Hello,

We sell electronics kits online to schools and hobbyists, from about age 14 up. We need a small two-wheel robot car that the buyer builds, programs and drives around obstacles. We expect to sell 20,000 a year.

Most returns in this range are pieces cracked in the post and products given up over one stripped gear. The kit travels unassembled, with no piece longer than 150 mm, and the carton must survive 0.8 m drops. A gear or tyre must be replaceable with hand tools. The buyer must not have to solder or glue.

Built, the car should stay within 190 mm long, 165 mm wide, 95 mm high and 450 g with cells. It carries 250 g on a top face at least 110 mm across, with M3 mounting points. We revise that hole pattern every year for new add-ons and don't want to pay for a tool each time.

It should reach 0.4 m/s, climb a 1 in 10 ramp loaded, and run for an hour on hard floors and short carpet. It must look for obstacles from full left to full right. A sensor added later should be able to count wheel travel in steps of 12 mm or less.

Some things are fixed by our lessons and spares:
- 6.4 V from rechargeable AA-size cells, which we don't supply, or from a bench supply
- a Nano-size controller and an L298 motor driver
- a 9 g servo
- an ultrasonic ranger, 45 x 20 mm, with two 16 mm transducers 26 mm apart
- wheels and gearmotors that swap with the common hobby type: 5.4 mm shaft, 3.7 mm across its flats, and two M3 holes 17.5 mm apart, 20 mm behind the shaft

The kit may cost us €16 at the factory, without cells.

Regards,
Product manager

---

## What the car must push and carry

The specified mass is 396 g, the sum of the groups with cells, electronics and 20 g of ballast. I use that for loads until one is weighed. Loaded weight is (0.396 + 0.25) × 9.81 = 6.3 N, or 3.2 N a wheel.

On the ramp, with 5% rolling resistance, the push is 6.3 × (0.10 + 0.05) = 0.95 N. On 65 mm tyres that is 0.015 N m a wheel. A speed of 0.4 m/s needs 118 rpm.

## Choices at the brief's limits

| Question | Taken | Also weighed | Why it loses |
|---|---|---|---|
| Where the load sits | Two 133 mm decks, 30 mm apart | One 150 mm deck | Inside 165 mm width, 105 mm of deck fits between the tyres with 4 mm clear a side. A 31 mm battery tray splits it into two 37 mm strips |
| Front end | Separate nose | Longer lower deck | 66.5 + 97 = 163.5 mm, over the 150 mm piece limit |
| Third support | Rear caster, front skid 7 mm off the floor | Two casters level with the tyres | A hump under either caster takes load off the driven tyres |
| Reduction | 48 to 1 | 120 to 1 | 7,170 / 120 = 60 rpm, only 0.20 m/s |
| Cells | Two of 3.2 V | Five of 1.2 V | 72.5 mm side by side, with 42 mm between the inner motor brackets |

## Decks without tools, brackets from their waste

The yearly change of hole pattern rules out moulded decks. Laser-cut 3 mm acrylic needs only a new file. The upper deck's worst section, through the middle, keeps 35.6 mm of material. The 2.5 N load over 90 mm between posts gives 56 N mm there, about 1 MPa.

The cost aim settles the motor brackets. They are flat T plates that hang in slots and edge notches of the lower deck. Each is 33.5 × 15 mm, so two fit end to end in each 69 mm wheel notch, and all four come out of the lower deck's waste. The gearbox lies against the deck's underside and passes the wheel load straight into it. The bracket holes are slots, so the gearbox can be set up against thick or thin sheet.

## Gearmotor and axes

The shaft and mounting holes are given; the inside is mine. A bought size 130 motor drives four meshes, 8:24, 9:36, 18:27 and 12:32. All gears but the motor's pinion share two lines 11.25 mm apart. The case closes with two screws, so one stripped gear can be replaced. Both gearmotors lie the same way round, so one build serves both sides.

At the driver's 4.3 V the motor's 10,000 rpm at 6 V becomes 7,170 rpm, or 149 rpm free at the wheel. I rate it at 133 rpm on the flat, where rolling resistance takes only 0.005 N m a wheel.

| Axis | Needs | Has | Structure |
|---|---|---|---|
| Each wheel | 0.015 N m on the ramp, 118 rpm on the flat | 0.02 N m steady, 0.08 stalled, 133 rpm on the flat | Stall puts 80 / 8 = 10 N on the last mesh, about 34 MPa in the 12-tooth nylon pinion |
| Sensor pan | 0.00055 N m to bring 14 g at 15 mm to 500° a second in 0.05 s | 0.05 N m steady, 0.15 stalled | Servo's own bearings |
| Caster swivel | Free turning | Passive, 13 mm trail | Fifteen 3 mm balls in a pressed race |
| Caster wheel | Free turning | Passive | 4 mm axle |

The controller cuts a motor that draws over 0.45 A for a second, so a stall loads that pinion only briefly. The buyer's own programs must keep this cut. Moist PA6 yields at about 45 MPa, so repeated stalls have to be tested.

## Balance, and a view past the posts

With the axle under the middle of the decks the car turns on the spot in a circle of about 195 mm. The price is balance: without ballast I estimate the centre of mass only 1 mm behind the axle. The skid is 7 mm off the floor for the ramp's sake, so a hard stop tips the car atan(7/57) = 7°. That swings its centre of mass, 44 mm high, (44 − 32.5) × sin 7° = 1.4 mm forward and past the axle, and the bare car would stay nose-down. A 20 g steel plate on the lower deck, under the caster's nuts, therefore sets it (376 × 1 + 20 × 46) / 396 = 3.3 mm behind the axle, and the bare car falls back onto its caster.

The ranger pans 71 mm ahead of the axle. Looking sideways, a 15° beam passes the front deck posts and the tyres. The nose stands 2.5 mm ahead of the ranger's sweep and takes the bumps. The ranger bracket also sets the deck gap: its top is 3.4 mm below the upper deck.

## Supply and leads

Cells and bench supply each pass a diode, then share one switch and a resettable fuse. While driving, the motors get 6.4 − 0.4 − 0.5 × 0.36 = 5.8 V ahead of the driver. Driver and controller share one board under the lower deck, with keyed sockets. The cells' and ranger's leads go down through a 28 × 7 mm slot with their plugs on. The motor leads run outside the caster's swing.

## Materials and processes

At 20,000 cars a year, moulds and dies pay for the shaped plastic and the pressed metal.

| Pieces | Material | Process, and what it asks |
|---|---|---|
| Decks, motor brackets | Acrylic, 3 mm | Laser; flat outlines |
| Encoder discs | Acetal, 1.5 mm | Laser |
| Hubs, gear cases and covers, nose | ABS | Moulded; thin walls, draft |
| Motor pinions, idlers, output shafts | Acetal | Moulded |
| Crown and second gears | PA6 | Moulded; every mesh pairs nylon with acetal |
| Battery tray, motor straps, caster wheel | PP | Moulded; tray and straps must flex |
| Tyres | Natural rubber | Moulded |
| Deck and caster posts | Brass C360 | Turned from hexagon bar |
| Caster plate, fork, washer, ballast plate | Steel DC01, zinc | Stamped; caster plate and fork drawn |
| Swivel and axle rivets | Steel C10C, zinc | Cold headed |
| Ranger bracket | Aluminium 5052-H32 | Stamped and bent |
| Cell link | Brass C260, nickel | Stamped |
| Motor shield | FR4 | Board line |

Motors, servo, ranger, controller, switch, balls, contact springs, cable ties, tray labels and screws are bought.

## Building and opening it

The factory assembles gearmotors, caster, battery tray and board, and does all soldering and riveting. The buyer fits the posts, brackets and gearmotors to the lower deck, then caster with ballast plate, tray, nose and ranger. The two long leads go down the slot before the board closes it. Two cable ties hold the motor leads up to the board; the kit has two more for repairs. Wheels, cells and upper deck follow.

To replace a gear, cut that motor's cable tie, pull the wheel off by hand (about 50 N), undo two bracket screws, and take off the disc, strap, two case screws and cover. Changing cells is planned with the upper deck off, which means four screws.

## Check against the brief

| Target | Verdict |
|---|---|
| 190 × 165 × 95 mm | Met: 168.5 with the caster trailing × 148 × 82.3 over the screw heads |
| 450 g | Met on the estimate of 396 g, with the ballast that the ramp calls for; to be weighed |
| No piece over 150 mm | Met: 133 mm |
| 0.8 m carton drops | To be tested. Acrylic is brittle, and the brackets have sharp corners under their heads, which must be rounded before release |
| Gear and tyre replaceable | Met for the tyres and the gears in the case. The motor's pinion is pressed onto its shaft; changing it with hand tools is to be tested |
| No solder or glue for the buyer | Met |
| 250 g on top | Met between axle and caster. From 396 × 3.3 / 250 = 5 mm ahead of the axle, it puts the car on its skid. A hard stop swings a flat load (80 − 32.5) × sin 7° = 5.8 mm forward, so one less than about 3 mm behind the axle then keeps the car on its skid; a tall load must lie further back. Whether add-ons can keep to that area is still to be asked of the product manager; if not, the ballast must grow, but the 54 g left under the 450 g limit move these bounds only 54 × 46 / 250 = 10 mm forward |
| Top face 110 mm, M3 points | Met: 133 mm with 3.2 mm slots; four screw heads stand 2.3 mm proud |
| New hole pattern without a tool | Met |
| 0.4 m/s | 0.45 m/s calculated; to be tested |
| Ramp, loaded | Met by calculation, also where the ramp starts sharply. Torque is enough, 0.02 against 0.015 N m. The ramp is 57 × 0.1 = 5.7 mm high at the skid when the tyres reach it. A skid 3 mm off the floor would meet the ramp first and lift the tyres: (5.7 − 3) × 59 / 116 = 1.4 mm. At 7 mm it clears, and the other 1.3 mm allow the tyres 1.3 × 59 / 116 = 0.7 mm of squash, to be measured under load. Nose down, the bare car still rides on its skid, as the slope brings its centre of mass 44 × 0.1 = 4.4 mm forward, against 3.3 mm; driving on from the skid has to be tested. If it fails, 396 × (4.4 + 1.4 − 3.3) / 39, or about 25 g more ballast, brings the car back onto its caster there too |
| One hour | 600 mAh / 0.5 A = 1.2 h; to be tested |
| Hard floor, short carpet | To be tested; on soft pile the car may stay on the skid, and would then need a heavier ballast plate |
| Full left to full right | Missed at one end in the worst case: the servo turns 180°, but its 21 splines can set the horn 360 / 42 = 8.6° off centre. The ranger bracket's hole for the arm screw must become a slot that takes this up |
| Travel steps of 12 mm | Disc gives 204 / 20 = 10.2 mm. Missed as a ready add-on: the usual fork sensor doesn't fit beside the gearbox. The add-on must be a reflective sensor that reads the disc from its free side; before release its mount has to be worked out, and its signal from the slots tested |
| 6.4 V cells or bench supply | Met: two 3.2 V cells in series, or a bench lead with its own socket |
| Given electronics, shaft and holes | Met for controller, servo, ranger, the 5.4 × 3.7 mm shaft and the holes 17.5 mm apart, 20 mm behind it. The L298's layout and cooling on the board have to be worked out |
| €16 | Not costed; the kit has to be priced before release. Served by untooled decks, brackets from waste, and one gearmotor and one wheel for both sides |

Two further weak spots remain. Ordinary 1.5 V AA cells fit the tray but don't run the car, so a label on the tray says so, and the shop page must say so too, or returns will follow. The motor leads pass the caster by an estimated 1 mm at worst, so they must be laid as shown and tied up to the shield, which has a slot for a cable tie on each side. The ties, the label and the board's own circuit parts aren't drawn, and the model doesn't have the travel sensor's mount yet.

design.py (build123d, millimetres) builds the pieces and their assembly, and ends with product, the parts list, where each made piece names the folder of its shop programs. Its other words: bodies: what moves as one, the first standing still; joins: how the copies of a body hold; joints: a tree, each at 0 in the pose drawn; holds_by: the pair that keeps a setting, or hand, or load; couples: gears, screws, belts and cables; rolls: how it runs on the floor; cables: drawn only; order: each copy with the way it comes from, and how far; show: about six seconds of the product at work; set: formed after fitting; along: threaded on before the wire is fixed; carries: the load of its use; yearly: how many are made in a year; spec: the ratings, loads, sizes and flows of such a product; drives: what moves each axis; tools: tool points with their payload. Part 1 of 3:

FILE: design.py
"""Two-deck, two-wheel acrylic robot car. x runs across it, +y is the way it drives, the wheels' axle lies at y = 0."""

import math

from build123d import *


UP = (Align.CENTER, Align.CENTER, Align.MIN)
DOWN = (Align.CENTER, Align.CENTER, Align.MAX)
SIDES = (1, -1)  # right, left
DRAFT = 1
M3_CLEAR, M2_CLEAR = 3.2, 2.2

# Tyre
TYRE_D, TYRE_W, TYRE_WALL = 65, 26, 2.5
SHOULDER_R, SHOULDER_Z, SIDEWALL_R = 31.5, 10.8, 29
BEAD_Z, BEAD_STRETCH = 10.3, 0.55
TREAD_ROWS, GROOVE_W, GROOVE_DEPTH, GROOVE_Z, CHEVRON_RISE, CHEVRON_W = 25, 1.4, 1.2, 7, 3.6, 2.2
AXLE_Z = TYRE_D / 2
TRACK = 122

# Wheel hub; z = 0 is the middle of the tyre, +z the outer side
RIM_R, RIM_WALL, RIM_IN, RIM_OUT = 25.5, 1.5, -12, 12.5
BEAD_RIB_R, RIB_T = 28.5, 1.2
SPOKES, SPOKE_BACK, SPOKE_FACE, SPOKE_TIP_W, SPOKE_TIP_R, SPOKE_VALLEY_R = 5, 8, 10.4, 4.6, 22.8, 9.4
LEDGE_R, LEDGE_T, DISH_R, DISH_DEPTH, DISH_WALL = 21.5, 1.4, 7.2, 3, 1.8
HUB_BOSS_D, HUB_CORE_D, HUB_PLAY = 9, 3.6, 0.04  # the flats carry the torque
HUB_GRIP, HUB_GRIP_L, HUB_LEAD = 0.04, 2.8, 0.5  # only the shaft's tip is gripped, so the wheel goes on and off with about 50 N

# TT gearbox; x runs along it from the output shaft, z along that shaft from the seam
CASE_W, CASE_HALF, CASE_WALL, CASE_NOSE, CASE_BACK, CASE_CORNER = 23, 9.4, 1.2, 11.4, -26, 5
BULKHEAD_T = 1.4
CRADLE_END, CRADLE_R, CRADLE_FLAT, CRADLE_PLAY = -36.5, 11.3, 8.65, 0.05
HOOK_X, HOOK_L, HOOK_W, HOOK_H = -29.5, 3, 4.6, 1.05
LUG_HOLE_X, LUG_END, LUG_W, LUG_HALF, LUG_HOLE = 14, 16.6, 5.4, 1.3, 2.8
MOUNT_X, MOUNT_PITCH, MOUNT_HOLE, MOUNT_BOSS_D = -20, 17.5, 3.1, 5.4  # the TT gearmotor's two M3 holes
CASE_SCREW_X, CASE_SCREW_Y, CASE_SCREW_BOSS_D, CASE_SCREW_SINK = -22.8, 5.3, 6.2, 2.8
CASE_SCREW_PILOT, CASE_SCREW_CLEAR, CASE_SCREW_HEAD_ROOM, CASE_SCREW_DEPTH = 1.7, 2.3, 4.5, 7.5
PEGS = [(x, s * y) for x, y in ((8.4, 8.5), (-7.5, 9.7)) for s in SIDES]
PEG_D, PEG_L, PEG_BOSS_D, PEG_PLAY = 1.6, 2, 3.6, 0.1
STUD_D, STUD_H = 4, 2  # locating stud on the case
MOTOR_X = 33.5

# Gear train, 8:24, 9:36, 18:27, 12:32 = 48 to 1; teeth as (number, profile shift, addendum)
MODULE, PRESSURE_ANGLE, DEDENDUM, BACKLASH, CENTRES = 0.5, 20, 1.4, 0.12, 11.25
MOTOR_PINION, CROWN_TEETH = (8, 0.4, 0.75), 24
CROWN_PINION, IDLER_WHEEL = (9, 0.4, 0.8), (36, -0.3, 1.2)  # long teeth, which stay in mesh when three bores' play parts them
IDLER_PINION, SECOND_WHEEL = (18, 0, 1), (27, 0, 1)
SECOND_PINION, OUTPUT_WHEEL = (12, 0.3, 0.9), (32, 0.2, 1)
CROWN_IN_R, CROWN_OUT_R = 5.9, 7
CROWN_Z, CROWN_ROOT_Z, CROWN_TIP_Z = -4.2, -2.75, -1.75
IDLER_Z, IDLER_FACE, SECOND_Z, SECOND_FACE, OUTPUT_Z, OUTPUT_FACE = -1.15, 2, 3.2, 1.5, 4.95, 2.35
END_PLAY, RUN_PLAY, PRESS, PIN_PRESS = 0.15, 0.15, 0.04, 0.03
PIN_D, PIN_L, PIN_TOP, PIN_BOSS_D, SHAFT_BOSS_D = 2, 18, 8.6, 4.4, 7.8
PINION_END, PINION_FACE, PINION_HUB_D, PINION_HUB_L = 9.3, 3.4, 4, 2.4
SHAFT_D, SHAFT_FLATS, SHAFT_L, SHAFT_FLAT_L, SHAFT_ROOT_D, SHAFT_CORE_D = 5.4, 3.7, 36.8, 8, 5.8, 1.9  # the TT gearmotor's wheel shaft

# Size 130 motor; z along its shaft from the can's front, the tags on +y
CAN_D, CAN_FLATS, CAN_L, CAN_WALL, CAN_BOSS_D, CAN_BOSS_H = 20.1, 15.1, 20, 0.5, 6.1, 1.6
CAP_L, CAP_EDGE_R, CAP_BOSS_D, CAP_BOSS_H, CAP_BOSS_FLAT, CAP_WELL_D, CAP_WALL = 5, 2, 9.8, 2, 4, 3.2, 1
CAN_LANCE, CAN_LANCE_PITCH = (0.5, 6), 5
MOTOR_SHAFT_D, MOTOR_SHAFT_OUT, MOTOR_SHAFT_BACK = 2, 9, 27.8  # the knurl under the pinion is drawn plain
ARMATURE_D, ARMATURE_L, ARMATURE_Z, MAGNET_L, AIR_GAP, COMMUTATOR_D = 12.6, 8, -9.5, 12, 0.4, 3.4
BRUSH_Z, BRUSH_W, BRUSH_T, TAG_X = -21.8, 2, 0.3, 6.4
MOTOR_FRONT = CASE_BACK - 0.15
MOTOR_REAR = MOTOR_FRONT - CAN_L - CAP_L
STRAP_T, STRAP_W, STRAP_EYE_W, STRAP_EYE_L, STRAP_RING_D, STRAP_TIP, STRAP_MOUTH, STRAP_HEEL = 0.9, 8, 9.6, 10, 14.4, -27, 9, 8.5

# Decks
SHEET, DECK_D = 3, 133
LOWER_Z = AXLE_Z + CASE_W / 2
LOWER_TOP = LOWER_Z + SHEET
POST_L, POST_FLATS, POST_THREAD, POST_CHAMFER = 30, 4.8, 7, 0.3
UPPER_Z = LOWER_TOP + POST_L
WAIST, NOTCH_L, EAR_R = 88, 69, 3
NEAR_POST_Y, NEAR_POST_IN, NEAR_POST_OUT, FAR_POST_X, FAR_POST_Y = -51.5, 22, 33, 32.5, 38.5
NEAR_POSTS = [(-NEAR_POST_IN, NEAR_POST_Y), (NEAR_POST_OUT, NEAR_POST_Y)]
FAR_POSTS = [(s * FAR_POST_X, FAR_POST_Y) for s in SIDES]
UPPER_HOLE_D = 19
PAIRED_SLOTS = [(-22.5, 21, 57), (-13, 22, 57), (0, 21, 57), (10, 20, 56), (19.5, 16, 55), (58, 15, 21), (NEAR_POST_Y, NEAR_POST_OUT, 36.5)]  # y, from x, to x
SINGLE_SLOTS = [(-57.5, -19, 19), (NEAR_POST_Y, -NEAR_POST_IN, NEAR_POST_IN), (-37, -20, 20), (32, -50, -19), (32, 28, 50), (44, -19, 19)]
UPPER_HOLES = [(-33, -35.5), (33, -35.5), (15.5, 32), (21.5, 30)]
LOWER_HOLES = [(43, -44.5), (NEAR_POST_OUT, NEAR_POST_Y), (NEAR_POST_IN, NEAR_POST_Y), (22, -58), (7.5, -51.5), (43, 44.5), (33, 51.5)]  # on both sides
LOWER_HOLE_D, LOWER_HOLE_Y = 17, 15
WINDOW_X, WINDOW_ALONG, WINDOW_ACROSS = 20, (7, 19), (14, 7.2)  # the encoder discs turn in these
WIRE_SLOT, WIRE_SLOT_Y = (28, 7), 38  # the leads pass with their plugs on

# Motor bracket and encoder disc
BRACKET_W, BRACKET_BELOW, BRACKET_HEAD_W, BRACKET_HEAD_H, SLOT_PLAY = 11, 13.5, 15, 5.5, 0.4
BRACKET_SET = 0.8  # its holes are slots, so that the gearbox can be set up against a thick or thin deck
DISC_D, DISC_SLOTS, DISC_SLOT_R, DISC_SLOT_L, DISC_SLOT_W, DISC_GRIP = 25, 20, 9.5, 3, 1.3, 0.05  # the deck's window keeps the disc on its flats

# Caster
CASTER_Y, CASTER_HOLES, CASTER_POST_L, CASTER_STUD_L, CASTER_POST_THREAD = -46, (29, 24), 10, 8, 5.5
BALLAST_SIZE, BALLAST_T = (37, 36), 2  # 20 g, so that the car comes back off its skid
RELIEF_D, RELIEF_W = 2.3, 1.1
STEEL_T, PLATE_CORNER, PLATE_HOLE, PLATE_DISH, PLATE_DISH_R = 1, 4, 3.4, 1.4, 11
FLANGE_Z = LOWER_Z - CASTER_POST_L - STEEL_T
PLATE_Z = FLANGE_Z - PLATE_DISH
BALL_D, BALLS, RACE_R, RACE_SLOPE, GROOVE_R, PLATE_RACE_DEPTH, FORK_RACE_DEPTH = 3, 15, 7.5, 22, 1.6, 1, 0.6
FORK_Z = PLATE_Z + PLATE_RACE_DEPTH - BALL_D + FORK_RACE_DEPTH
FORK_R, FORK_W, FORK_BEND_R, FORK_NECK_X, FORK_BACK, FORK_SKIRT, FORK_TIP_R = 11.8, 17, 2, -9.5, -11.5, 5, 5.2
TRAIL, CASTER_D, CASTER_W, CASTER_SIDE_D, CASTER_DISH = 13, 25, 13, 19, 0.6
CASTER_HUB_D, CASTER_HUB_W = 8.4, 14.4
CASTER_WEB = 3  # one side is cored out to this wall
FORK_DROP = FORK_Z - CASTER_D / 2
AXLE_D, AXLE_HEAD_D, AXLE_HEAD_H, AXLE_ROLL_D, AXLE_ROLL_H, AXLE_BORE, AXLE_BORE_L = 4, 7, 1.2, 6.4, 0.9, 2.6, 2.5
KINGPIN_D, KINGPIN_TAIL_D, KINGPIN_HEAD_D, KINGPIN_HEAD_H = 5, 4, 7.5, 1.3
RETAINER_D, RETAINER_T, SWIVEL_PLAY, SWIVEL_END_PLAY = 10, 0.8, 0.1, 0.35
KINGPIN_L = PLATE_Z - FORK_Z + STEEL_T + SWIVEL_END_PLAY + RETAINER_T
CASTER_POSTS = [(a * CASTER_HOLES[0] / 2, CASTER_Y + b * CASTER_HOLES[1] / 2) for a in SIDES for b in SIDES]

# Battery holder for two AA-size cells, 49.2 (IEC R6) to 53 long (14500 with protection)
TRAY_Y, TRAY_L, TRAY_W, TRAY_H, TRAY_CORNER, TRAY_FLOOR, TRAY_WALL, TRAY_END = 5, 59, 31, 15, 6.5, 1.5, 1, 1.5
TRAY_FINGER_L, TRAY_FINGER_H, TRAY_RIB_L, TRAY_RIB_H, TRAY_SCREW_Y = 14, 6, 39, 3.5, 23.5
TRAY_SIDE_H = TRAY_H - TRAY_CORNER
WING_Y, WING_L, WING_H, WING_WINDOW_X = 17, 15, 4.8, 12.2  # curl over the cells, and spring 1 mm aside to let one past its neighbour; the floor is open under them
TRAY_SLIT, TRAY_SLIT_Z = (1.3, 5.6), 7.8
SINK_D = 5.6  # DIN 965 M3 head
CELL_D, CELL_L, CELL_PITCH = 14.3, 52, 14.5
CELL_Z = TRAY_FLOOR + CELL_D / 2
LINK_H, LINK_T = 6.6, 0.3
EYELET_D, EYELET_BORE, EYELET_HEAD_D, EYELET_HEAD_H, EYELET_ROLL_D, EYELET_ROLL_H, EYELET_HOLE = 2.4, 1.9, 5.2, 0.4, 3.6, 0.5, 2.5
SPRING_WIRE, SPRING_COILS, SPRING_BASE_R, SPRING_TIP_R, SPRING_EYE_R, SPRING_FREE = 0.6, 3, 4.5, 2.5, 1.6, 9  # 1.15 N/mm: 3.3 N on the shortest cell, 7.7 on the longest
SPRING_HEAD_D, SPRING_SINK = 4, 0.2  # its eyelet's head passes the last coil and clamps the eye
TRAY_INNER = TRAY_L / 2 - TRAY_END  # at the cells' height
SPRING_FITTED = 2 * TRAY_INNER - LINK_T - EYELET_HEAD_H - CELL_L
TRAY_SCREWS = [(0, TRAY_Y - TRAY_SCREW_Y), (0, TRAY_Y + TRAY_SCREW_Y)]
CELL_TAG_L = 4.5

# Motor shield: L298 driver and breakout on one board under the lower deck, parts downward
STANDOFF_L, STANDOFF_FLATS, STANDOFF_STUD = 8, 5.5, 6
BOARD_T, BOARD_STEM_W, BOARD_HEAD_W, BOARD_NEAR, BOARD_STEP, BOARD_FAR = 1.6, 28, 78, -28, 18.5, 49
TIE_SLOT, TIE_SLOTS = (3, 1.5), [(s * 11, -26) for s in SIDES]  # cable ties hold the motor leads up, away from the caster
BOARD_Z = LOWER_Z - STANDOFF_L
BOARD_HOLES = [TRAY_SCREWS[0], *FAR_POSTS]
CONTROLLER_Y, CONTROLLER_L, CONTROLLER_W, CONTROLLER_ROWS, CONTROLLER_LIFT = 39, 43.2, 17.8, 15.24, 2.5  # the kit's controller in Nano size
PIN_PITCH, PINS, PIN_SIDE, PIN_OUT, STRIP_W, STRIP_H = 2.54, 15, 0.64, 6, 2.5, 8.5  # on these strips, a mini-B plug of 10.6 x 8.5 passes tyre and screw
SOCKET_PITCH, SOCKET_W, SOCKET_H, PLUG_H = 2, 4.5, 6, 8  # JST PH
SOCKETS = {"cells": (33, 22.3, 2), "bench": (-33, 22.3, 2), "right motor": (9, -21.5, 2), "left motor": (-9, -21.5, 2),
           "servo": (26.5, 32, 3), "ranger": (-22, 22.3, 4), "switch": (22.5, 22.3, 2)}  # J1 to J7: x, y, ways
PLUG_Z = BOARD_Z - BOARD_T - PLUG_H

# 9 g servo and ranger, so far ahead that the beam passes the deck posts at either end of the pan
PAN_Y, HORN_Z = 71, LOWER_TOP + 1
SERVO_L, SERVO_W, SERVO_EARS, SERVO_EAR_T, SERVO_PITCH, SERVO_UP, SERVO_DOWN = 22.8, 12.2, 32.3, 2.5, 27.8, 6.8, 15.9
SERVO_MID, SERVO_TOWER_D, SERVO_TOWER_H, SERVO_LOBE_D, SERVO_LOBE_X, SPLINE_D, SPLINE_H = -5.3, 11.6, 4, 5.6, -6.6, 4.8, 3
SERVO_SCREWS = [(SERVO_MID + s * SERVO_PITCH / 2, PAN_Y) for s in SIDES]
SPLINE_TOP = SERVO_UP + SERVO_TOWER_H + SPLINE_H
SERVO_HOLE, SPLINE_THREAD = 2, 6
HORN_FLOOR, HORN_T, HORN_SCREW_R = 1.2, 1.5, 8
SERVO_Z = HORN_Z - HORN_FLOOR - SPLINE_TOP
MAST_T, MAST_FOOT_W, MAST_TOE, MAST_BACK, MAST_PLATE, MAST_CORNER, MAST_NECK, MAST_NECK_R = 1.2, 16, 12, 5, (47, 22), 2, 1.2, 0.9
RANGER_BOARD, RANGER_HOLES, RANGER_HOLE, EYE_D, EYE_L, EYE_PITCH = (45, 20, 1.6), (41, 16.5), 1.8, 16, 12, 26  # HC-SR04 pattern
RANGER_SPACER_L, RANGER_PLUG_Z = 4, 7.5
RANGER_Y = -MAST_BACK - MAST_T - RANGER_SPACER_L
RANGER_SCREWS = [(a * RANGER_HOLES[0] / 2, b * RANGER_HOLES[1] / 2) for a in SIDES for b in SIDES]
EYE_Z = 2 * MAST_T + MAST_NECK + MAST_PLATE[1] / 2

# Nose: carries servo and switch, stands ahead of the ranger's whole sweep as a bumper, and has the front skid
NOSE_T, NOSE_SKIRT, NOSE_WALL, NOSE_CORNER = 1.6, 7, 1.4, 8
NOSE_OUTLINE = [(22, 42.5), (48, 62), (48, 84), (10, 97)]  # its right half
NOSE_SCREWS = [(s * CASTER_HOLES[0] / 2, 50) for s in SIDES]
NOSE_SLOT, NOSE_SLOT_Y, NOSE_WINDOW = (32, 10), 87, (11, 16)
SERVO_BOSS_D, SERVO_PILOT, SERVO_PILOT_L = 4.4, 1.6, 6.5
SKID_Y, SKID_TOP_R, SKID_FOOT_R, SKID_GAP = 57, 7, 6, 7  # clear of the floor and of the start of a 1 in 10 ramp, so that the tyres keep their load

# Rocker switch on the nose, open from above and 39 mm from the pan axis
SWITCH_AT, SWITCH_RIM, SWITCH_CUT, SWITCH_DEPTH, SWITCH_TAB_L, SWITCH_TAB_X, SWITCH_TILT = (39, 73), (15, 10.5, 1.5), (13.5, 8.5), 10.5, 6, (0, 5), 11

WIRE_D, RANGER_WIRE_D, RANGER_LOOP_X, RANGER_LOOP_Z = 1.3, 1, (-26, -11), 57
WIRE_RUN_X, WIRE_RUN_Z = BOARD_HEAD_W / 2 + 3.5, BOARD_Z + 3.5  # between deck and shield, and round the shield's ends


def polar(r, angle):
    return r * math.cos(angle), r * math.sin(angle)


def slope(degrees):
    return math.tan(math.radians(degrees))


def flatted(diameter, flats):
    """A circle with two flats, which face +y and -y."""
    with BuildSketch() as outline:
        Circle(diameter / 2)
        Rectangle(2 * diameter, flats, mode=Mode.INTERSECT)
    return outline.sketch


# ---------------------------------------------------------------- laser-cut acrylic

def make_upper_deck():
    slots = SINGLE_SLOTS + [(y, s * a, s * b) for y, a, b in PAIRED_SLOTS for s in SIDES]
    with BuildPart() as deck:
        with BuildSketch():
            Circle(DECK_D / 2)
            Circle(UPPER_HOLE_D / 2, mode=Mode.SUBTRACT)
            for y, a, b in slots:
                with Locations(((a + b) / 2, y)):
                    SlotCenterToCenter(abs(b - a), M3_CLEAR, mode=Mode.SUBTRACT)
            with Locations(*UPPER_HOLES, *FAR_POSTS):
                Circle(M3_CLEAR / 2, mode=Mode.SUBTRACT)
        extrude(amount=SHEET)
    return deck.part


def make_lower_deck():
    with BuildPart() as deck:
        with BuildSketch() as outline:
            Circle(DECK_D / 2)
            with GridLocations(WAIST + DECK_D, 0, 2, 1):
                Rectangle(DECK_D, NOTCH_L, mode=Mode.SUBTRACT)
            fillet([v for v in outline.vertices() if abs(v.X) > WAIST / 2 + 1], EAR_R)
            fillet([v for v in outline.vertices() if abs(abs(v.X) - WAIST / 2) < 0.01], 1)
            # A slot for each inner bracket, a notch for each outer one
            with Locations(*[(s * (MOTOR_X + k * (CASE_HALF + SHEET / 2)), MOUNT_X) for s in SIDES for k in SIDES]):
                Rectangle(SHEET + SLOT_PLAY, BRACKET_W + SLOT_PLAY, mode=Mode.SUBTRACT)
            with GridLocations(2 * WINDOW_X, 0, 2, 1):
                Rectangle(*WINDOW_ALONG, mode=Mode.SUBTRACT)
                Rectangle(*WINDOW_ACROSS, mode=Mode.SUBTRACT)
            with Locations((0, LOWER_HOLE_Y)):
                Circle(LOWER_HOLE_D / 2, mode=Mode.SUBTRACT)
            with Locations(*[(s * x, y) for x, y in LOWER_HOLES for s in SIDES], *FAR_POSTS, *CASTER_POSTS, *TRAY_SCREWS, *NOSE_SCREWS):
                Circle(M3_CLEAR / 2, mode=Mode.SUBTRACT)
            with Locations((0, WIRE_SLOT_Y)):
                SlotOverall(*WIRE_SLOT, mode=Mode.SUBTRACT)
        extrude(amount=SHEET)
    return deck.part


def make_motor_bracket():
    """A T whose head hangs on the lower deck; y = 0 is the height of the axle."""
    neck = LOWER_TOP - AXLE_Z
    with BuildPart() as bracket:
        with BuildSketch() as outline:
            with Locations((0, (neck - BRACKET_BELOW) / 2)):
                Rectangle(BRACKET_W, neck + BRACKET_BELOW)
            with Locations((0, neck + BRACKET_HEAD_H / 2)):
                Rectangle(BRACKET_HEAD_W, BRACKET_HEAD_H)
            rows = outline.vertices().group_by(Axis.Y)
            fillet(rows[0] + rows[-1], 1.5)
            with GridLocations(0, MOUNT_PITCH, 1, 2):
                SlotCenterToCenter(BRACKET_SET, M3_CLEAR, rotation=90, mode=Mode.SUBTRACT)
        extrude(amount=SHEET)
    return bracket.part


def make_encoder_disc():
    with BuildPart() as disc:
        with BuildSketch():
            Circle(DISC_D / 2)
            add(flatted(SHAFT_D - DISC_GRIP, SHAFT_FLATS - DISC_GRIP), mode=Mode.SUBTRACT)
            with PolarLocations(DISC_SLOT_R, DISC_SLOTS):
                Rectangle(DISC_SLOT_L, DISC_SLOT_W, mode=Mode.SUBTRACT)
        extrude(amount=SHEET / 2)
    return disc.part


# ---------------------------------------------------------------- nose and ranger bracket

def make_nose():
    """Its top, on z = 0, lies against the underside of the lower deck."""
    foot_z, boss_l = SKID_GAP + SKID_FOOT_R - LOWER_Z, LOWER_Z - NOSE_T - SERVO_Z - SERVO_EAR_T
    with BuildPart() as nose:
        # Plate and skirt
        with BuildSketch() as outline:
            Polygon(*NOSE_OUTLINE, *[(-x, y) for x, y in reversed(NOSE_OUTLINE)], align=None)
            fillet(outline.vertices(), NOSE_CORNER)
        extrude(amount=-NOSE_SKIRT, taper=DRAFT)
        with BuildSketch(Plane.XY.offset(-NOSE_T)):
            offset(outline.sketch, -NOSE_WALL - 0.1)
        extrude(amount=-NOSE_SKIRT, taper=-DRAFT / 2, mode=Mode.SUBTRACT)
        # Skid: a hollow leg with a round foot
        for wall, mode in ((0, Mode.ADD), (NOSE_WALL, Mode.SUBTRACT)):
            with BuildSketch(Plane.XZ.offset(-SKID_Y)):
                with BuildLine():
                    Polyline((0, foot_z - SKID_FOOT_R + wall), (0, 0), (SKID_TOP_R - wall, 0), (SKID_FOOT_R - wall, foot_z))
                    RadiusArc((SKID_FOOT_R - wall, foot_z), (0, foot_z - SKID_FOOT_R + wall), SKID_FOOT_R - wall)
                make_face()
            revolve(axis=Axis((0, SKID_Y, 0), (0, 0, 1)), mode=mode)
        # Bosses for the servo's ears
        with Locations(*[(x, y, -NOSE_T - boss_l) for x, y in SERVO_SCREWS]):
            Cone(SERVO_BOSS_D / 2, SERVO_BOSS_D / 2 + slope(DRAFT) * boss_l, boss_l, align=UP)
            Cylinder(SERVO_PILOT / 2, SERVO_PILOT_L, align=UP, mode=Mode.SUBTRACT)
        with BuildSketch():
            with Locations((0, PAN_Y)):
                Circle((SERVO_TOWER_D + SLOT_PLAY) / 2)
                with Locations((SERVO_LOBE_X / 2, 0)):
                    SlotCenterToCenter(-SERVO_LOBE_X, SERVO_LOBE_D + SLOT_PLAY)
            with Locations(SWITCH_AT):
                Rectangle(SWITCH_CUT[1], SWITCH_CUT[0] + 0.2)
            with Locations(*NOSE_SCREWS):
                Circle(M3_CLEAR / 2)
            # Two windows keep it light
            with Locations((0, NOSE_SLOT_Y)):
                SlotOverall(*NOSE_SLOT)
            with Locations((-SWITCH_AT[0], SWITCH_AT[1])):
                RectangleRounded(*NOSE_WINDOW, 3)
        extrude(amount=-NOSE_T, mode=Mode.SUBTRACT)
    return nose.part


def make_ranger_bracket():
    """A foot on the servo's horn, bent up behind it into a plate that the transducers look through."""
    bend_y = MAST_T - MAST_BACK
    with BuildPart() as bracket:
        with BuildSketch() as foot:
            with Locations((0, (bend_y + MAST_TOE) / 2)):
                Rectangle(MAST_FOOT_W, MAST_TOE - bend_y)
            fillet(foot.vertices().group_by(Axis.Y)[-1], MAST_CORNER)
            with Locations((0, 0), (0, HORN_SCREW_R)):
                Circle(M2_CLEAR / 2, mode=Mode.SUBTRACT)
        extrude(amount=MAST_T)
        with BuildSketch(Plane.XZ.offset(-bend_y)):
            Rectangle(MAST_FOOT_W, MAST_T, align=(Align.CENTER, Align.MIN))
        revolve(axis=Axis((0, bend_y, 2 * MAST_T), (-1, 0, 0)), revolution_arc=90)
        with BuildSketch(Plane.XZ.offset(MAST_BACK)) as plate:
            with Locations((0, 2 * MAST_T)):
                Rectangle(MAST_FOOT_W, MAST_NECK, align=(Align.CENTER, Align.MIN))
            with Locations((0, EYE_Z)):
                RectangleRounded(*MAST_PLATE, MAST_CORNER)
            fillet([v for v in plate.vertices().group_by(Axis.Y)[1] if abs(v.X) < MAST_FOOT_W], MAST_NECK_R)
            with Locations((0, EYE_Z)):
                with Locations(*RANGER_SCREWS):
                    Circle(RANGER_HOLE / 2, mode=Mode.SUBTRACT)
                with GridLocations(EYE_PITCH, 0, 2, 1):
                    Circle((EYE_D + SLOT_PLAY) / 2, mode=Mode.SUBTRACT)
        extrude(amount=MAST_T)
    return bracket.part


# ---------------------------------------------------------------- brass posts

def hexagon(flats, length, bevel):
    """A length of hexagon bar, its corners turned off at both ends."""
    r = flats / 2 - 0.1
    with BuildPart() as bar:
        with BuildSketch():
            RegularPolygon(flats / 2, 6, major_radius=False)
        extrude(amount=length)
        with BuildSketch(Plane.XZ):
            Polygon((0, 0), (r, 0), (r + 2 * bevel, 2 * bevel), (r + 2 * bevel, length - 2 * bevel), (r, length), (0, length), align=None)
        revolve(axis=Axis.Z, mode=Mode.INTERSECT)
    return bar.part


def tapped_hole(depth):
    """An M3 thread from z = 0 up, and the tap drill's hole beyond it."""
    drill, run_out = 2.5, 1.5
    with BuildPart() as hole:
        with BuildSketch(Plane.XZ):
            Polygon((0, 0), (1.5, 0), (1.5, depth), (drill / 2, depth), (drill / 2, depth + run_out), (0, depth + run_out + drill / 2 / slope(59)), align=None)
        revolve(axis=Axis.Z)
    return hole.part


def make_deck_post():
    with BuildPart() as post:
        add(hexagon(POST_FLATS, POST_L, POST_CHAMFER))
        with Locations(Location(), Location((0, 0, POST_L), (180, 0, 0))):
            add(tapped_hole(POST_THREAD), mode=Mode.SUBTRACT)
    return post.part


def make_caster_post():
    with BuildPart() as post:
        add(hexagon(POST_FLATS, CASTER_POST_L, POST_CHAMFER))
        with Locations((0, 0, CASTER_POST_L)):
            Cylinder(RELIEF_D / 2, RELIEF_W, align=UP)
        with Locations((0, 0, CASTER_POST_L + RELIEF_W)):
            Cylinder(1.5, CASTER_STUD_L - RELIEF_W, align=UP)
        chamfer(post.edges().group_by(Axis.Z)[-1], POST_CHAMFER)
        add(tapped_hole(CASTER_POST_THREAD), mode=Mode.SUBTRACT)
    return post.part


# ---------------------------------------------------------------- wheels

HUB_TIP = MOTOR_X + SHAFT_L / 2 - SHAFT_FLAT_L - TRACK / 2  # stops on the shoulders of the shaft's flats


def make_wheel_hub():
    bore_r, lean = RIM_R - RIM_WALL, slope(DRAFT)
    dish_z = SPOKE_FACE - DISH_DEPTH
    rib_in, rib_tip = BEAD_Z - RIB_T - 0.3, BEAD_Z - RIB_T
    with BuildPart() as hub:
        # Rim, with a ring behind each bead and a ledge behind the spokes
        with BuildSketch(Plane.XZ):
            Polygon((bore_r, RIM_IN), (RIM_R - 0.4, RIM_IN), (RIM_R, RIM_IN + 0.4), (RIM_R, -BEAD_Z), (BEAD_RIB_R - 0.4, -BEAD_Z), (BEAD_RIB_R, 0.4 - BEAD_Z),
                    (BEAD_RIB_R, -rib_tip), (RIM_R, -rib_in), (RIM_R, rib_in), (BEAD_RIB_R, rib_tip),
                    (BEAD_RIB_R, BEAD_Z - 0.4), (BEAD_RIB_R - 0.4, BEAD_Z), (RIM_R, BEAD_Z), (RIM_R, RIM_OUT - 0.4), (RIM_R - 0.4, RIM_OUT), (bore_r, RIM_OUT),
                    (bore_r - 0.3, SPOKE_BACK + LEDGE_T), (LEDGE_R, SPOKE_BACK + LEDGE_T), (LEDGE_R, SPOKE_BACK), (bore_r - lean * (SPOKE_BACK - RIM_IN), SPOKE_BACK), align=None)
        revolve(axis=Axis.Z)
        # Five-pointed star
        with BuildSketch(Plane.XY.offset(SPOKE_BACK)) as star:
            pitch, half_tip = 2 * math.pi / SPOKES, SPOKE_TIP_W / 2 / SPOKE_TIP_R
            Polygon(*[polar(r, k * pitch + a) for k in range(SPOKES) for r, a in ((SPOKE_TIP_R, -half_tip), (SPOKE_TIP_R, half_tip), (SPOKE_VALLEY_R, pitch / 2))], align=None)
            fillet([v for v in star.vertices() if math.hypot(v.X, v.Y) < LEDGE_R / 2], 3.5)
        extrude(amount=SPOKE_FACE - SPOKE_BACK)
        # Boss, and the back of the dish in the middle of the star
        with BuildSketch(Plane.XZ):
            floor = dish_z - DISH_WALL
            Polygon((0, HUB_TIP), (HUB_BOSS_D / 2, HUB_TIP), (HUB_BOSS_D / 2 + lean * (floor - HUB_TIP), floor), (DISH_R + 0.6, floor), (DISH_R + DISH_WALL, SPOKE_BACK), (0, SPOKE_BACK), align=None)
        revolve(axis=Axis.Z)
        # A rib behind each spoke
        with BuildPart(mode=Mode.PRIVATE) as rib:
            with BuildSketch(Plane.XY.offset(SPOKE_BACK)):
                with Locations(((HUB_BOSS_D / 2 + bore_r) / 2 + 0.2, 0)):
                    Rectangle(bore_r - HUB_BOSS_D / 2 + 0.4, RIB_T)
            extrude(amount=-5, taper=DRAFT)
        with PolarLocations(0, SPOKES):
            add(rib.part)
        with Locations((0, 0, dish_z)):
            Cone(DISH_R - 1.2, DISH_R, DISH_DEPTH, align=UP, mode=Mode.SUBTRACT)
        # Seat for the TT gearmotor's shaft: a sliding fit, a lead-in to the land that grips, and the core behind it
        land = SHAFT_FLAT_L - 0.3 - HUB_GRIP_L
        for depth, fit in ((0, HUB_PLAY), (land - HUB_LEAD, HUB_PLAY), (land, -HUB_GRIP), (SHAFT_FLAT_L + 0.3, -HUB_GRIP)):
            with BuildSketch(Plane.XY.offset(HUB_TIP + depth)):
                add(flatted(SHAFT_D + fit, SHAFT_FLATS + fit))
        loft(ruled=True, mode=Mode.SUBTRACT)
        chamfer(hub.faces().sort_by(Axis.Z)[0].inner_wires()[0].edges(), 0.3)
        with Locations((0, 0, HUB_TIP + SHAFT_FLAT_L)):
            Cone(HUB_CORE_D / 2, HUB_CORE_D / 2 - 0.25, floor - HUB_TIP - SHAFT_FLAT_L, align=UP, mode=Mode.SUBTRACT)
    return hub.part


def make_tyre():
    r, bead_r, half = TYRE_D / 2, RIM_R - BEAD_STRETCH, TYRE_W / 2
    floor = r - GROOVE_DEPTH
    with BuildPart() as tyre:
        with BuildSketch(Plane.XZ):
            with BuildLine():
                for s in SIDES:
                    Polyline((SIDEWALL_R, s * BEAD_Z), (bead_r, s * BEAD_Z), (bead_r, s * (half - 0.7)), (bead_r + 1.5, s * half), (SIDEWALL_R, s * half))
                    RadiusArc((SIDEWALL_R, s * half), (SHOULDER_R, s * SHOULDER_Z), s * 2.6)
                ThreePointArc((SHOULDER_R, SHOULDER_Z), (r, 0), (SHOULDER_R, -SHOULDER_Z))
                ThreePointArc((SIDEWALL_R, BEAD_Z), (r - TYRE_WALL, 0), (SIDEWALL_R, -BEAD_Z))
            make_face()
            with Locations((floor, 0), (floor - 0.3, GROOVE_Z), (floor - 0.3, -GROOVE_Z)):
                Rectangle(TYRE_WALL, GROOVE_W, align=(Align.MIN, Align.CENTER), mode=Mode.SUBTRACT)
        revolve(axis=Axis.Z)
        # One row of the tread: a chevron, and a straight groove over each shoulder
        with BuildPart(mode=Mode.PRIVATE) as row:
            with BuildSketch(Plane.YZ.offset(floor + 0.1)):
                a, w = CHEVRON_RISE / 2, CHEVRON_W / 2
                Polygon((a + w, 0), (w - a, GROOVE_Z), (-a - w, GROOVE_Z), (a - w, 0), (-a - w, -GROOVE_Z), (w - a, -GROOVE_Z), align=None)
            extrude(amount=TYRE_WALL)
            with BuildSketch(Plane.XZ.offset(-CHEVRON_RISE / 2)):
                for s in SIDES:
                    Polygon(*[(floor - 0.2, s * GROOVE_Z), (r + 1, s * GROOVE_Z), (r + 1, s * (half + 1)), (SIDEWALL_R - 0.3, s * (half + 1)), (SHOULDER_R - 1, s * SHOULDER_Z)][::s], align=None)
            extrude(amount=CHEVRON_W / 2, both=True)
        with PolarLocations(0, TREAD_ROWS, start_angle=180 / TREAD_ROWS):
            add(row.part, mode=Mode.SUBTRACT)
    return tyre.part


# ---------------------------------------------------------------- gearmotor

def tooth_half_angle(gear, r):
    """Half the angle that an involute tooth covers at radius r."""
    teeth, shift, _ = gear
    alpha, pitch_r = math.radians(PRESSURE_ANGLE), MODULE * teeth / 2
    there = math.acos(min(pitch_r * math.cos(alpha) / r, 1))
    thickness = MODULE * (math.pi / 2 + 2 * shift * math.tan(alpha)) - BACKLASH / 2
    return thickness / (2 * pitch_r) + math.tan(alpha) - alpha - math.tan(there) + there


def gear_outline(gear, gap_first=False):
    """Involute teeth, with a tooth or a gap on the x axis."""
    teeth, shift, addendum = gear
    pitch_r, pitch = MODULE * teeth / 2, 2 * math.pi / teeth
    root_r, tip_r = pitch_r + MODULE * (shift - DEDENDUM), pitch_r + MODULE * (shift + addendum)
    foot_r = max(root_r, pitch_r * math.cos(math.radians(PRESSURE_ANGLE)))
    radii = (foot_r, (foot_r + tip_r) / 2, tip_r)
    with BuildSketch() as outline:
        with BuildLine():
            for k in range(teeth):
                middle = (k + gap_first / 2) * pitch
                rising, falling = ([polar(r, middle + s * tooth_half_angle(gear, r)) for r in radii] for s in (-1, 1))
                ThreePointArc(*rising)
                Line(rising[-1], falling[-1])
                ThreePointArc(*falling)
                ends = (middle + tooth_half_angle(gear, foot_r), middle + pitch - tooth_half_angle(gear, foot_r))
                gap = [polar(root_r, a) for a in ends]
                Polyline(*([falling[0], *gap, polar(foot_r, ends[1])] if foot_r > root_r else gap))
        make_face()
    return outline.sketch


def journal_r(z):
    """Radius of the output shaft, which is drafted from its gear toward the case."""
    low = SHAFT_FLAT_L - SHAFT_L / 2
    return (SHAFT_D + (SHAFT_ROOT_D - SHAFT_D) * (z - low) / (OUTPUT_Z - low)) / 2


def make_motor_pinion():
    with BuildPart() as pinion:
        Cylinder(PINION_HUB_D / 2, PINION_HUB_L, align=DOWN)
        extrude(gear_outline(MOTOR_PINION), amount=PINION_FACE, dir=(0, 0, 1))
        Cylinder((MOTOR_SHAFT_D - PRESS) / 2, 4 * PINION_FACE, mode=Mode.SUBTRACT)
        chamfer(pinion.faces().sort_by(Axis.Z)[0].inner_wires()[0].edges(), 0.2)
    return pinion.part


def crown_tooth():
    """A face gear's tooth: at each radius the rack that rolls on the motor pinion there."""
    base_r = MODULE * MOTOR_PINION[0] / 2 * math.cos(math.radians(PRESSURE_ANGLE))
    with BuildPart() as tooth:
        for r in (CROWN_IN_R, CROWN_OUT_R + 0.1):
            roll_r = r * MOTOR_PINION[0] / CROWN_TEETH
            flank = math.tan(math.acos(base_r / roll_r))
            half = roll_r * (math.pi / MOTOR_PINION[0] - tooth_half_angle(MOTOR_PINION, roll_r)) - BACKLASH / 2
            root, tip = (half + flank * (-z - roll_r) for z in (CROWN_ROOT_Z, CROWN_TIP_Z))
            with BuildSketch(Plane.YZ.offset(r)):
                Polygon((-root, CROWN_ROOT_Z), (root, CROWN_ROOT_Z), (tip, CROWN_TIP_Z), (-tip, CROWN_TIP_Z), align=None)
        loft(ruled=True)
        Cylinder(CROWN_OUT_R, -2 * CROWN_Z, mode=Mode.INTERSECT)
    return tooth.part


def make_crown_gear():
    with BuildPart() as gear:
        with Locations((0, 0, CROWN_Z)):
            Cylinder(CROWN_OUT_R + 0.1, CROWN_ROOT_Z - CROWN_Z, align=UP)
        with PolarLocations(0, CROWN_TEETH, start_angle=180 / CROWN_TEETH):
            add(crown_tooth())
        with BuildSketch(Plane.XY.offset(CROWN_ROOT_Z)):
            add(gear_outline(CROWN_PINION))
        extrude(amount=SECOND_Z - END_PLAY - CROWN_ROOT_Z, dir=(0, 0, 1))
        Cylinder((PIN_D + RUN_PLAY) / 2, PIN_L, mode=Mode.SUBTRACT)
        chamfer(gear.faces().sort_by(Axis.Z)[0].inner_wires()[0].edges(), 0.3)
    return gear.part


def make_idler_gear():
    top = OUTPUT_Z - END_PLAY
    with BuildPart() as gear:
        for teeth, height in ((IDLER_WHEEL, IDLER_FACE), (IDLER_PINION, top - IDLER_Z)):
            with BuildSketch(Plane.XY.offset(IDLER_Z)):
                add(gear_outline(teeth, gap_first=True))
            extrude(amount=height, dir=(0, 0, 1))
        with Locations((0, 0, IDLER_Z)):
            Cone(journal_r(IDLER_Z) + RUN_PLAY / 2, journal_r(top) + RUN_PLAY / 2, top - IDLER_Z, align=UP, mode=Mode.SUBTRACT)
    return gear.part


def make_second_gear():
    with BuildPart() as gear:
        for teeth, height in ((SECOND_WHEEL, SECOND_FACE), (SECOND_PINION, OUTPUT_Z + OUTPUT_FACE - SECOND_Z)):
            with BuildSketch(Plane.XY.offset(SECOND_Z)):
                add(gear_outline(teeth))
            extrude(amount=height, dir=(0, 0, 1))
        Cylinder((PIN_D + RUN_PLAY) / 2, PIN_L, mode=Mode.SUBTRACT)
        chamfer(gear.faces().sort_by(Axis.Z)[0].inner_wires()[0].edges(), 0.3)
    return gear.part


def make_output_shaft():
    shoulder = SHAFT_L / 2 - SHAFT_FLAT_L
    with BuildPart() as shaft:
        extrude(flatted(SHAFT_D, SHAFT_FLATS), amount=SHAFT_L / 2, both=True)
        ends = shaft.faces().filter_by(Axis.Z)
        chamfer(ends.edges(), 0.3)
        with BuildSketch(Plane.XZ):
            Polygon((0, -shoulder), (SHAFT_D / 2, -shoulder), (SHAFT_ROOT_D / 2, OUTPUT_Z), (SHAFT_D / 2 + 0.06, OUTPUT_Z), (SHAFT_D / 2, shoulder), (0, shoulder), align=None)
        revolve(axis=Axis.Z)
        with BuildSketch(Plane.XY.offset(OUTPUT_Z)):
            add(gear_outline(OUTPUT_WHEEL, gap_first=True))
        extrude(amount=OUTPUT_FACE, dir=(0, 0, 1))
        with BuildSketch(Plane.XZ):  # cored from both ends
            Polygon((0, -SHAFT_L / 2), (SHAFT_CORE_D / 2, -SHAFT_L / 2), (SHAFT_CORE_D / 2 - 0.17, 0), (SHAFT_CORE_D / 2, SHAFT_L / 2), (0, SHAFT_L / 2), align=None)
        revolve(axis=Axis.Z, mode=Mode.SUBTRACT)
    return shaft.part


MOUNT_HOLES = [(MOUNT_X, s * MOUNT_PITCH / 2) for s in SIDES]
CASE_SCREWS = [(CASE_SCREW_X, s * CASE_SCREW_Y) for s in SIDES]


def case_outline(inset, back):
    with BuildSketch() as outline:
        with Locations(((CASE_NOSE - inset + back) / 2, 0)):
            Rectangle(CASE_NOSE - inset - back, CASE_W - 2 * inset)
        fillet(outline.vertices().group_by(Axis.X)[-1], CASE_CORNER - inset)
    return outline.sketch


def gear_room(pin_seat, shaft_seat):
    """The hollow of a case half; the bosses for pin and shaft reach down to these heights over the seam."""
    depth = CASE_HALF - CASE_WALL
    bosses = [(MOUNT_HOLES, MOUNT_BOSS_D, 0), (CASE_SCREWS, CASE_SCREW_BOSS_D, 0), (PEGS, PEG_BOSS_D, 0), ([(-CENTRES, 0)], PIN_BOSS_D, pin_seat), ([(0, 0)], SHAFT_BOSS_D, shaft_seat)]
    with BuildPart() as room:
        extrude(case_outline(CASE_WALL, CASE_BACK + BULKHEAD_T), amount=depth, taper=DRAFT)
        for places, d, seat in bosses:
            with Locations(*[(x, y, seat) for x, y in places]):
                Cone(d / 2, d / 2 + slope(DRAFT) * CASE_HALF, CASE_HALF, align=UP, mode=Mode.SUBTRACT)
    return room.part


def case_half(pin_seat, shaft_seat):
    """What case and cover share: shell, motor cradle, strap hook, front lug and mounting holes. The seam lies on z = 0."""
    lean = slope(DRAFT) * CASE_HALF
    with BuildPart() as half:
        # Cradle for a size 130 motor
        with BuildSketch(Plane.YZ.offset(CASE_BACK + BULKHEAD_T / 2)):
            add(flatted(2 * CRADLE_R, 2 * CRADLE_FLAT))
            add(flatted(CAN_D + 2 * CRADLE_PLAY, CAN_FLATS + 2 * CRADLE_PLAY), mode=Mode.SUBTRACT)
        extrude(amount=CRADLE_END - CASE_BACK - BULKHEAD_T / 2)
        with BuildSketch(Plane.XZ):
            Polygon((CRADLE_END, 0), (0, 0), (0, CASE_HALF), (CRADLE_END + lean, CASE_HALF), align=None)
        extrude(amount=CASE_W, both=True, mode=Mode.INTERSECT)
        with BuildSketch(Plane.XZ):
            Polygon((HOOK_X - HOOK_L, CRADLE_FLAT), (HOOK_X, CRADLE_FLAT), (HOOK_X, CRADLE_FLAT + HOOK_H), (HOOK_X - 1, CRADLE_FLAT + HOOK_H), align=None)
        extrude(amount=HOOK_W / 2, both=True)
        # Shell
        extrude(case_outline(0, CASE_BACK), amount=CASE_HALF, taper=DRAFT)
        with BuildSketch(Plane.XZ):  # the bulkhead's motor side leans the other way, toward the core
            Polygon((CASE_BACK, 0), (CASE_BACK + BULKHEAD_T, 0), (CASE_BACK + BULKHEAD_T, CRADLE_FLAT), (CASE_BACK - lean, CRADLE_FLAT), align=None)
        leaning = extrude(amount=CASE_W, both=True, mode=Mode.PRIVATE)
        with BuildSketch(Plane.YZ):
            add(flatted(CAN_D + CASE_WALL, CAN_FLATS + CASE_WALL))
        add(leaning & extrude(amount=CRADLE_END, mode=Mode.PRIVATE))
        with BuildSketch():
            with Locations((LUG_END, 0)):
                RectangleRounded(LUG_END - CASE_NOSE + CASE_WALL, LUG_W, 0.8, align=(Align.MAX, Align.CENTER))
            with Locations((LUG_HOLE_X, 0)):
                Circle(LUG_HOLE / 2, mode=Mode.SUBTRACT)
        extrude(amount=LUG_HALF)
        add(gear_room(pin_seat, shaft_seat), mode=Mode.SUBTRACT)
        with BuildSketch(Plane.YZ.offset(CASE_BACK - 1)):  # centres the motor's boss, and lets the pinion through
            Circle(CAN_BOSS_D / 2 + CRADLE_PLAY)
        extrude(amount=MOUNT_X - CASE_BACK + 1.5, mode=Mode.SUBTRACT)
        with Locations(*MOUNT_HOLES):
            Cone(MOUNT_HOLE / 2 + 0.7 * lean, MOUNT_HOLE / 2, CASE_HALF, align=UP, mode=Mode.SUBTRACT)
    return half.part


def make_gear_case():
    """The half that the gears are stacked in; it lies on the -z side of the gearmotor."""
    shaft_seat = END_PLAY - IDLER_Z
    with BuildPart() as case:
        add(case_half(END_PLAY - CROWN_Z, shaft_seat))
        with Locations((-CENTRES, 0, CASE_HALF)):
            Cylinder(STUD_D / 2, STUD_H, align=UP)
        with Locations(*PEGS):
            Cone(PEG_D / 2 - 0.1, PEG_D / 2, PEG_L, align=DOWN)
        with Locations((-CENTRES, 0)):
            Cylinder((PIN_D - PIN_PRESS) / 2, PIN_L - PIN_TOP + 2 * END_PLAY, align=UP, mode=Mode.SUBTRACT)
        Cone(journal_r(0) + RUN_PLAY / 2, journal_r(-CASE_HALF) + RUN_PLAY / 2, CASE_HALF, align=UP, mode=Mode.SUBTRACT)
        with Locations(*CASE_SCREWS):
            Cylinder(CASE_SCREW_PILOT / 2, CASE_SCREW_DEPTH, align=UP, mode=Mode.SUBTRACT)
    return case.part


def make_gear_cover():
    seat = OUTPUT_Z + OUTPUT_FACE + END_PLAY
    with BuildPart() as cover:
        add(case_half(seat, seat))
        with Locations(*PEGS):
            Cylinder((PEG_D + PEG_PLAY) / 2, PEG_L + 0.5, align=UP, mode=Mode.SUBTRACT)
        with Locations((-CENTRES, 0)):
            Cylinder((PIN_D + PRESS) / 2, PIN_TOP + 0.05, align=UP, mode=Mode.SUBTRACT)
        Cylinder((SHAFT_D + 0.05 + RUN_PLAY) / 2, CASE_HALF, align=UP, mode=Mode.SUBTRACT)
        with Locations(*[(x, y, CASE_HALF) for x, y in CASE_SCREWS]):
            CounterBoreHole(CASE_SCREW_CLEAR / 2, CASE_SCREW_HEAD_ROOM / 2, CASE_SCREW_SINK)
    return cover.part


def make_motor_strap():
    """A U round the motor's end cap, in the gearbox's coordinates; its windows catch the two hooks."""
    back = MOTOR_REAR - STRAP_T
    with BuildPart() as strap:
        with BuildSketch(Plane.XZ) as outer:
            Polygon((STRAP_TIP, -STRAP_MOUTH - STRAP_T), (STRAP_TIP, STRAP_MOUTH + STRAP_T), (back, STRAP_HEEL + STRAP_T), (back - 0.2, 0), (back, -STRAP_HEEL - STRAP_T), align=None)
            fillet(outer.vertices().group_by(Axis.X)[1], CAP_EDGE_R + STRAP_T)
            with BuildSketch(mode=Mode.SUBTRACT) as inner:
                Polygon((STRAP_TIP, -STRAP_MOUTH), (STRAP_TIP, STRAP_MOUTH), (MOTOR_REAR, STRAP_HEEL), (MOTOR_REAR, -STRAP_HEEL), align=None)
                fillet(inner.vertices().group_by(Axis.X)[0], CAP_EDGE_R)
        extrude(amount=STRAP_RING_D / 2 + 1, both=True)
        with BuildSketch(Plane.YZ.offset(back - 1)):  # round at the end cap
            Circle(STRAP_RING_D / 2)
            Rectangle(STRAP_W, CASE_W)
            Circle(CAP_BOSS_D / 2 + 0.1, mode=Mode.SUBTRACT)
        outline = extrude(amount=STRAP_TIP - back, mode=Mode.PRIVATE)
        with BuildSketch():  # wide round the windows
            with Locations((STRAP_TIP - STRAP_EYE_L / 2, 0)):
                RectangleRounded(STRAP_EYE_L, STRAP_EYE_W, 1.5)
        add(outline + extrude(amount=CASE_W, both=True, mode=Mode.PRIVATE), mode=Mode.INTERSECT)
        with Locations((HOOK_X, 0)):
            Box(HOOK_L + 2, HOOK_W + 0.4, CASE_W, align=(Align.MAX, Align.CENTER, Align.CENTER), mode=Mode.SUBTRACT)
    return strap.part


def make_motor_can():
    with BuildPart() as can:
        extrude(flatted(CAN_D, CAN_FLATS), amount=-CAN_L)
        fillet(can.faces().sort_by(Axis.Z)[-1].edges(), 0.8)
        with BuildSketch(Plane.XY.offset(-CAN_WALL)):
            add(flatted(CAN_D - 2 * CAN_WALL, CAN_FLATS - 2 * CAN_WALL))
        extrude(amount=-CAN_L, mode=Mode.SUBTRACT)
        Cylinder(CAN_BOSS_D / 2, CAN_BOSS_H, align=UP)  # holds the front bush
        Cylinder(MOTOR_SHAFT_D / 2 + 0.02, CAN_L, mode=Mode.SUBTRACT)
        with Locations(*[(s * CAN_LANCE_PITCH / 2, CAN_FLATS / 2, ARMATURE_Z) for s in SIDES]):  # lanced for the magnets' stops
            Box(CAN_LANCE[0], 3 * CAN_WALL, CAN_LANCE[1], mode=Mode.SUBTRACT)
        with GridLocations(CAN_D - CAN_WALL - 0.4, 0, 2, 1):  # tabs bent onto the end cap
            with Locations((0, 0, -CAN_L)):
                Box(CAN_WALL + 0.2, 2, 1.5, align=DOWN)
    return can.part


def make_motor_magnet():
    with BuildPart() as magnet:
        with BuildSketch(Plane.XY.offset(ARMATURE_Z)):
            add(flatted(CAN_D - 2 * CAN_WALL, CAN_FLATS - 3))
            Circle(ARMATURE_D / 2 + AIR_GAP, mode=Mode.SUBTRACT)
            split(bisect_by=Plane.YZ)
        extrude(amount=MAGNET_L / 2, both=True)
    return magnet.part


def make_motor_end_cap():
    with BuildPart() as cap:
        with BuildSketch(Plane.XY.offset(-CAN_L)):
            add(flatted(CAN_D, CAN_FLATS))
        extrude(amount=-CAP_L)
        fillet(cap.faces().sort_by(Axis.Z)[0].edges(), CAP_EDGE_R)
        with BuildSketch(Plane.XY.offset(-CAN_L)):
            add(flatted(CAN_D - 4 * CAP_WALL, CAN_FLATS - 2 * CAP_WALL))
        extrude(amount=CAP_WALL - CAP_L, mode=Mode.SUBTRACT)
        with Locations((0, 0, -CAN_L - CAP_L)):
            Cylinder(CAP_BOSS_D / 2, CAP_BOSS_H, align=DOWN)
            with Locations((0, -CAP_BOSS_FLAT)):  # flat on the boss
                Box(CAP_BOSS_D, CAP_BOSS_D, CAP_BOSS_H, align=(Align.CENTER, Align.MAX, Align.MAX), mode=Mode.SUBTRACT)
        fillet(cap.faces().sort_by(Axis.Z)[0].edges(), 0.6)
        with Locations((0, 0, -CAN_L - CAP_L - CAP_BOSS_H)):  # oil well round the shaft
            Cone(CAP_WELL_D / 2, MOTOR_SHAFT_D / 2, 0.6, align=UP, mode=Mode.SUBTRACT)
        with Locations((0, 0, -CAN_L - CAP_L)):
            Cylinder(MOTOR_SHAFT_D / 2 + 0.02, CAN_L, mode=Mode.SUBTRACT)
            with Locations((0, 2.8)):  # slit in the boss
                Box(4.6, 0.8, 3 * CAP_BOSS_H, mode=Mode.SUBTRACT)
            with GridLocations(CAN_D, 0, 2, 1):  # notches for the can's tabs
                Box(1.6, 3, 2 * CAP_L, mode=Mode.SUBTRACT)
        with Locations(*[(s * (COMMUTATOR_D + BRUSH_T) / 2, CAN_FLATS / 2, BRUSH_Z) for s in SIDES]):
            Box(BRUSH_T, 3 * CAP_WALL, BRUSH_W, mode=Mode.SUBTRACT)
    return cap.part

def make_motor_brush():
    """A leaf on the commutator, which comes out through the end cap as a solder tag."""
    x, y = COMMUTATOR_D / 2, CAN_FLATS / 2
    with BuildPart() as brush:
        with BuildSketch():
            Polygon((x, -1.5), (x + BRUSH_T, -1.5), (x + BRUSH_T, y), (TAG_X + 1, y), (TAG_X + 1, y + BRUSH_T), (x, y + BRUSH_T), align=None)
        extrude(amount=BRUSH_W / 2, both=True)
        with Locations(Location((TAG_X, y, 0), (90, 0, 0))):
            Cylinder(0.45, 2, mode=Mode.SUBTRACT)
    return brush.part


def make_motor_armature():
    with BuildPart() as armature:
        with BuildSketch(Plane.XY.offset(ARMATURE_Z)):  # three poles
            Circle(ARMATURE_D / 2)
            Circle(ARMATURE_D / 2 - 0.9, mode=Mode.SUBTRACT)
            with PolarLocations(ARMATURE_D / 2, 3, start_angle=60):
                Rectangle(3, 1.8, mode=Mode.SUBTRACT)
            with PolarLocations(0, 3):
                Rectangle(ARMATURE_D / 2 - 0.5, 1.8, align=(Align.MIN, Align.CENTER))
            Circle(1.9)
        extrude(amount=ARMATURE_L / 2, both=True)
        with Locations((0, 0, -MOTOR_SHAFT_BACK)):
            Cylinder(MOTOR_SHAFT_D / 2, MOTOR_SHAFT_BACK + MOTOR_SHAFT_OUT, align=UP)
        ends = armature.faces().sort_by(Axis.Z)
        chamfer(ends[0].edges() + ends[-1].edges(), 0.2)
        with Locations((0, 0, CAP_WALL - CAN_L - CAP_L + 0.1)):
            Cylinder(COMMUTATOR_D / 2, CAP_L, align=UP)
        with Locations((0, 0, -CAN_WALL - 0.1)):  # thrust sleeve
            Cylinder(COMMUTATOR_D / 2, 1.5, align=DOWN)
    return armature.part


def make_motor_coil():
    with BuildPart() as coil:
        with BuildSketch(Plane.YZ.offset(2)):
            RectangleRounded(5, ARMATURE_L + 4.4, 1.8)
            Rectangle(1.8, ARMATURE_L, mode=Mode.SUBTRACT)
        extrude(amount=2.7)
    return coil.part


# ---------------------------------------------------------------- caster

def race_ring(inner_r, outer_r, depth, way, dish=0):
    """Sheet with a ring groove for the balls. The face that they run on lies on z = 0; the metal lies to +z or -z (way), the flange a dish further."""
    lean = math.radians(RACE_SLOPE)
    rise = depth + GROOVE_R * (1 / math.cos(lean) - 1)
    with BuildPart() as ring:
        with BuildSketch(Plane.XZ):
            with BuildLine():
                for t in (0, STEEL_T):
                    mitre = t * math.tan(lean / 2)
                    foot = rise / math.tan(lean) + mitre
                    bends = [(RACE_R - foot, t, GROOVE_R - t), (RACE_R, rise + t / math.cos(lean), GROOVE_R + t), (RACE_R + foot, t, GROOVE_R - t)]
                    if dish:
                        bends += [(PLATE_DISH_R - mitre, t, GROOVE_R - t), (PLATE_DISH_R + dish / math.tan(lean) - mitre, dish + t, GROOVE_R + t)]
                    FilletPolyline((inner_r, way * t), *[(r, way * z) for r, z, _ in bends], (outer_r, way * (dish + t)), radius=[radius for *_, radius in bends])
                for r, z in ((inner_r, 0), (outer_r, dish)):
                    Line((r, way * z), (r, way * (z + STEEL_T)))
            make_face()
        revolve(axis=Axis.Z)
    return ring.part


def make_caster_plate():
    with BuildPart() as plate:
        add(race_ring(KINGPIN_TAIL_D / 2 + 0.05, CASTER_HOLES[0], PLATE_RACE_DEPTH, 1, PLATE_DISH))
        with BuildSketch():
            RectangleRounded(*[pitch + 2 * PLATE_CORNER for pitch in CASTER_HOLES], PLATE_CORNER)
            with GridLocations(*CASTER_HOLES, 2, 2):
                Circle(PLATE_HOLE / 2, mode=Mode.SUBTRACT)
        extrude(amount=CASTER_POST_L, both=True, mode=Mode.INTERSECT)
    return plate.part


def make_ballast_plate():
    """Lies on the lower deck, under the caster's nuts."""
    with BuildPart() as plate:
        with BuildSketch():
            RectangleRounded(*BALLAST_SIZE, PLATE_CORNER)
            with GridLocations(*CASTER_HOLES, 2, 2):
                Circle(PLATE_HOLE / 2, mode=Mode.SUBTRACT)
        extrude(amount=BALLAST_T)
    return plate.part


def fork_plan(inset, back):
    """Seen from above: round at the swivel, drawn in to the two parallel legs."""
    half = FORK_W / 2
    touch = math.atan2(half, FORK_NECK_X) - math.acos(FORK_R / math.hypot(half, FORK_NECK_X))
    x, y = polar(FORK_R - inset, touch)
    neck = x + (y - half + inset) * math.tan(touch)
    with BuildSketch() as plan:
        with BuildLine():
            ThreePointArc((x, y), (FORK_R - inset, 0), (x, -y))
            for s in SIDES:
                FilletPolyline((x, s * y), (neck, s * (half - inset)), (back, s * (half - inset)), radius=2 + inset)
            Line((back, half - inset), (back, inset - half))
        make_face()
    return plan.sketch


def fork_cup(back, depth):
    """The fork as drawn, before it is trimmed and pierced. Its top lies on z = 0."""
    with BuildPart() as cup:
        for inset, mode in ((0, Mode.ADD), (STEEL_T, Mode.SUBTRACT)):
            with BuildPart(mode=mode) as form:
                with BuildSketch(Plane.XY.offset(-inset)):
                    add(fork_plan(inset, back))
                extrude(amount=depth, dir=(0, 0, -1))
                fillet(form.faces().sort_by(Axis.Z)[-1].edges().sort_by(Axis.X)[1:], FORK_BEND_R - inset)
        Cylinder(FORK_R - FORK_BEND_R - 0.05, 3 * STEEL_T, mode=Mode.SUBTRACT)
        add(race_ring(0, FORK_R - FORK_BEND_R - 0.05, FORK_RACE_DEPTH, -1))
    return cup.part
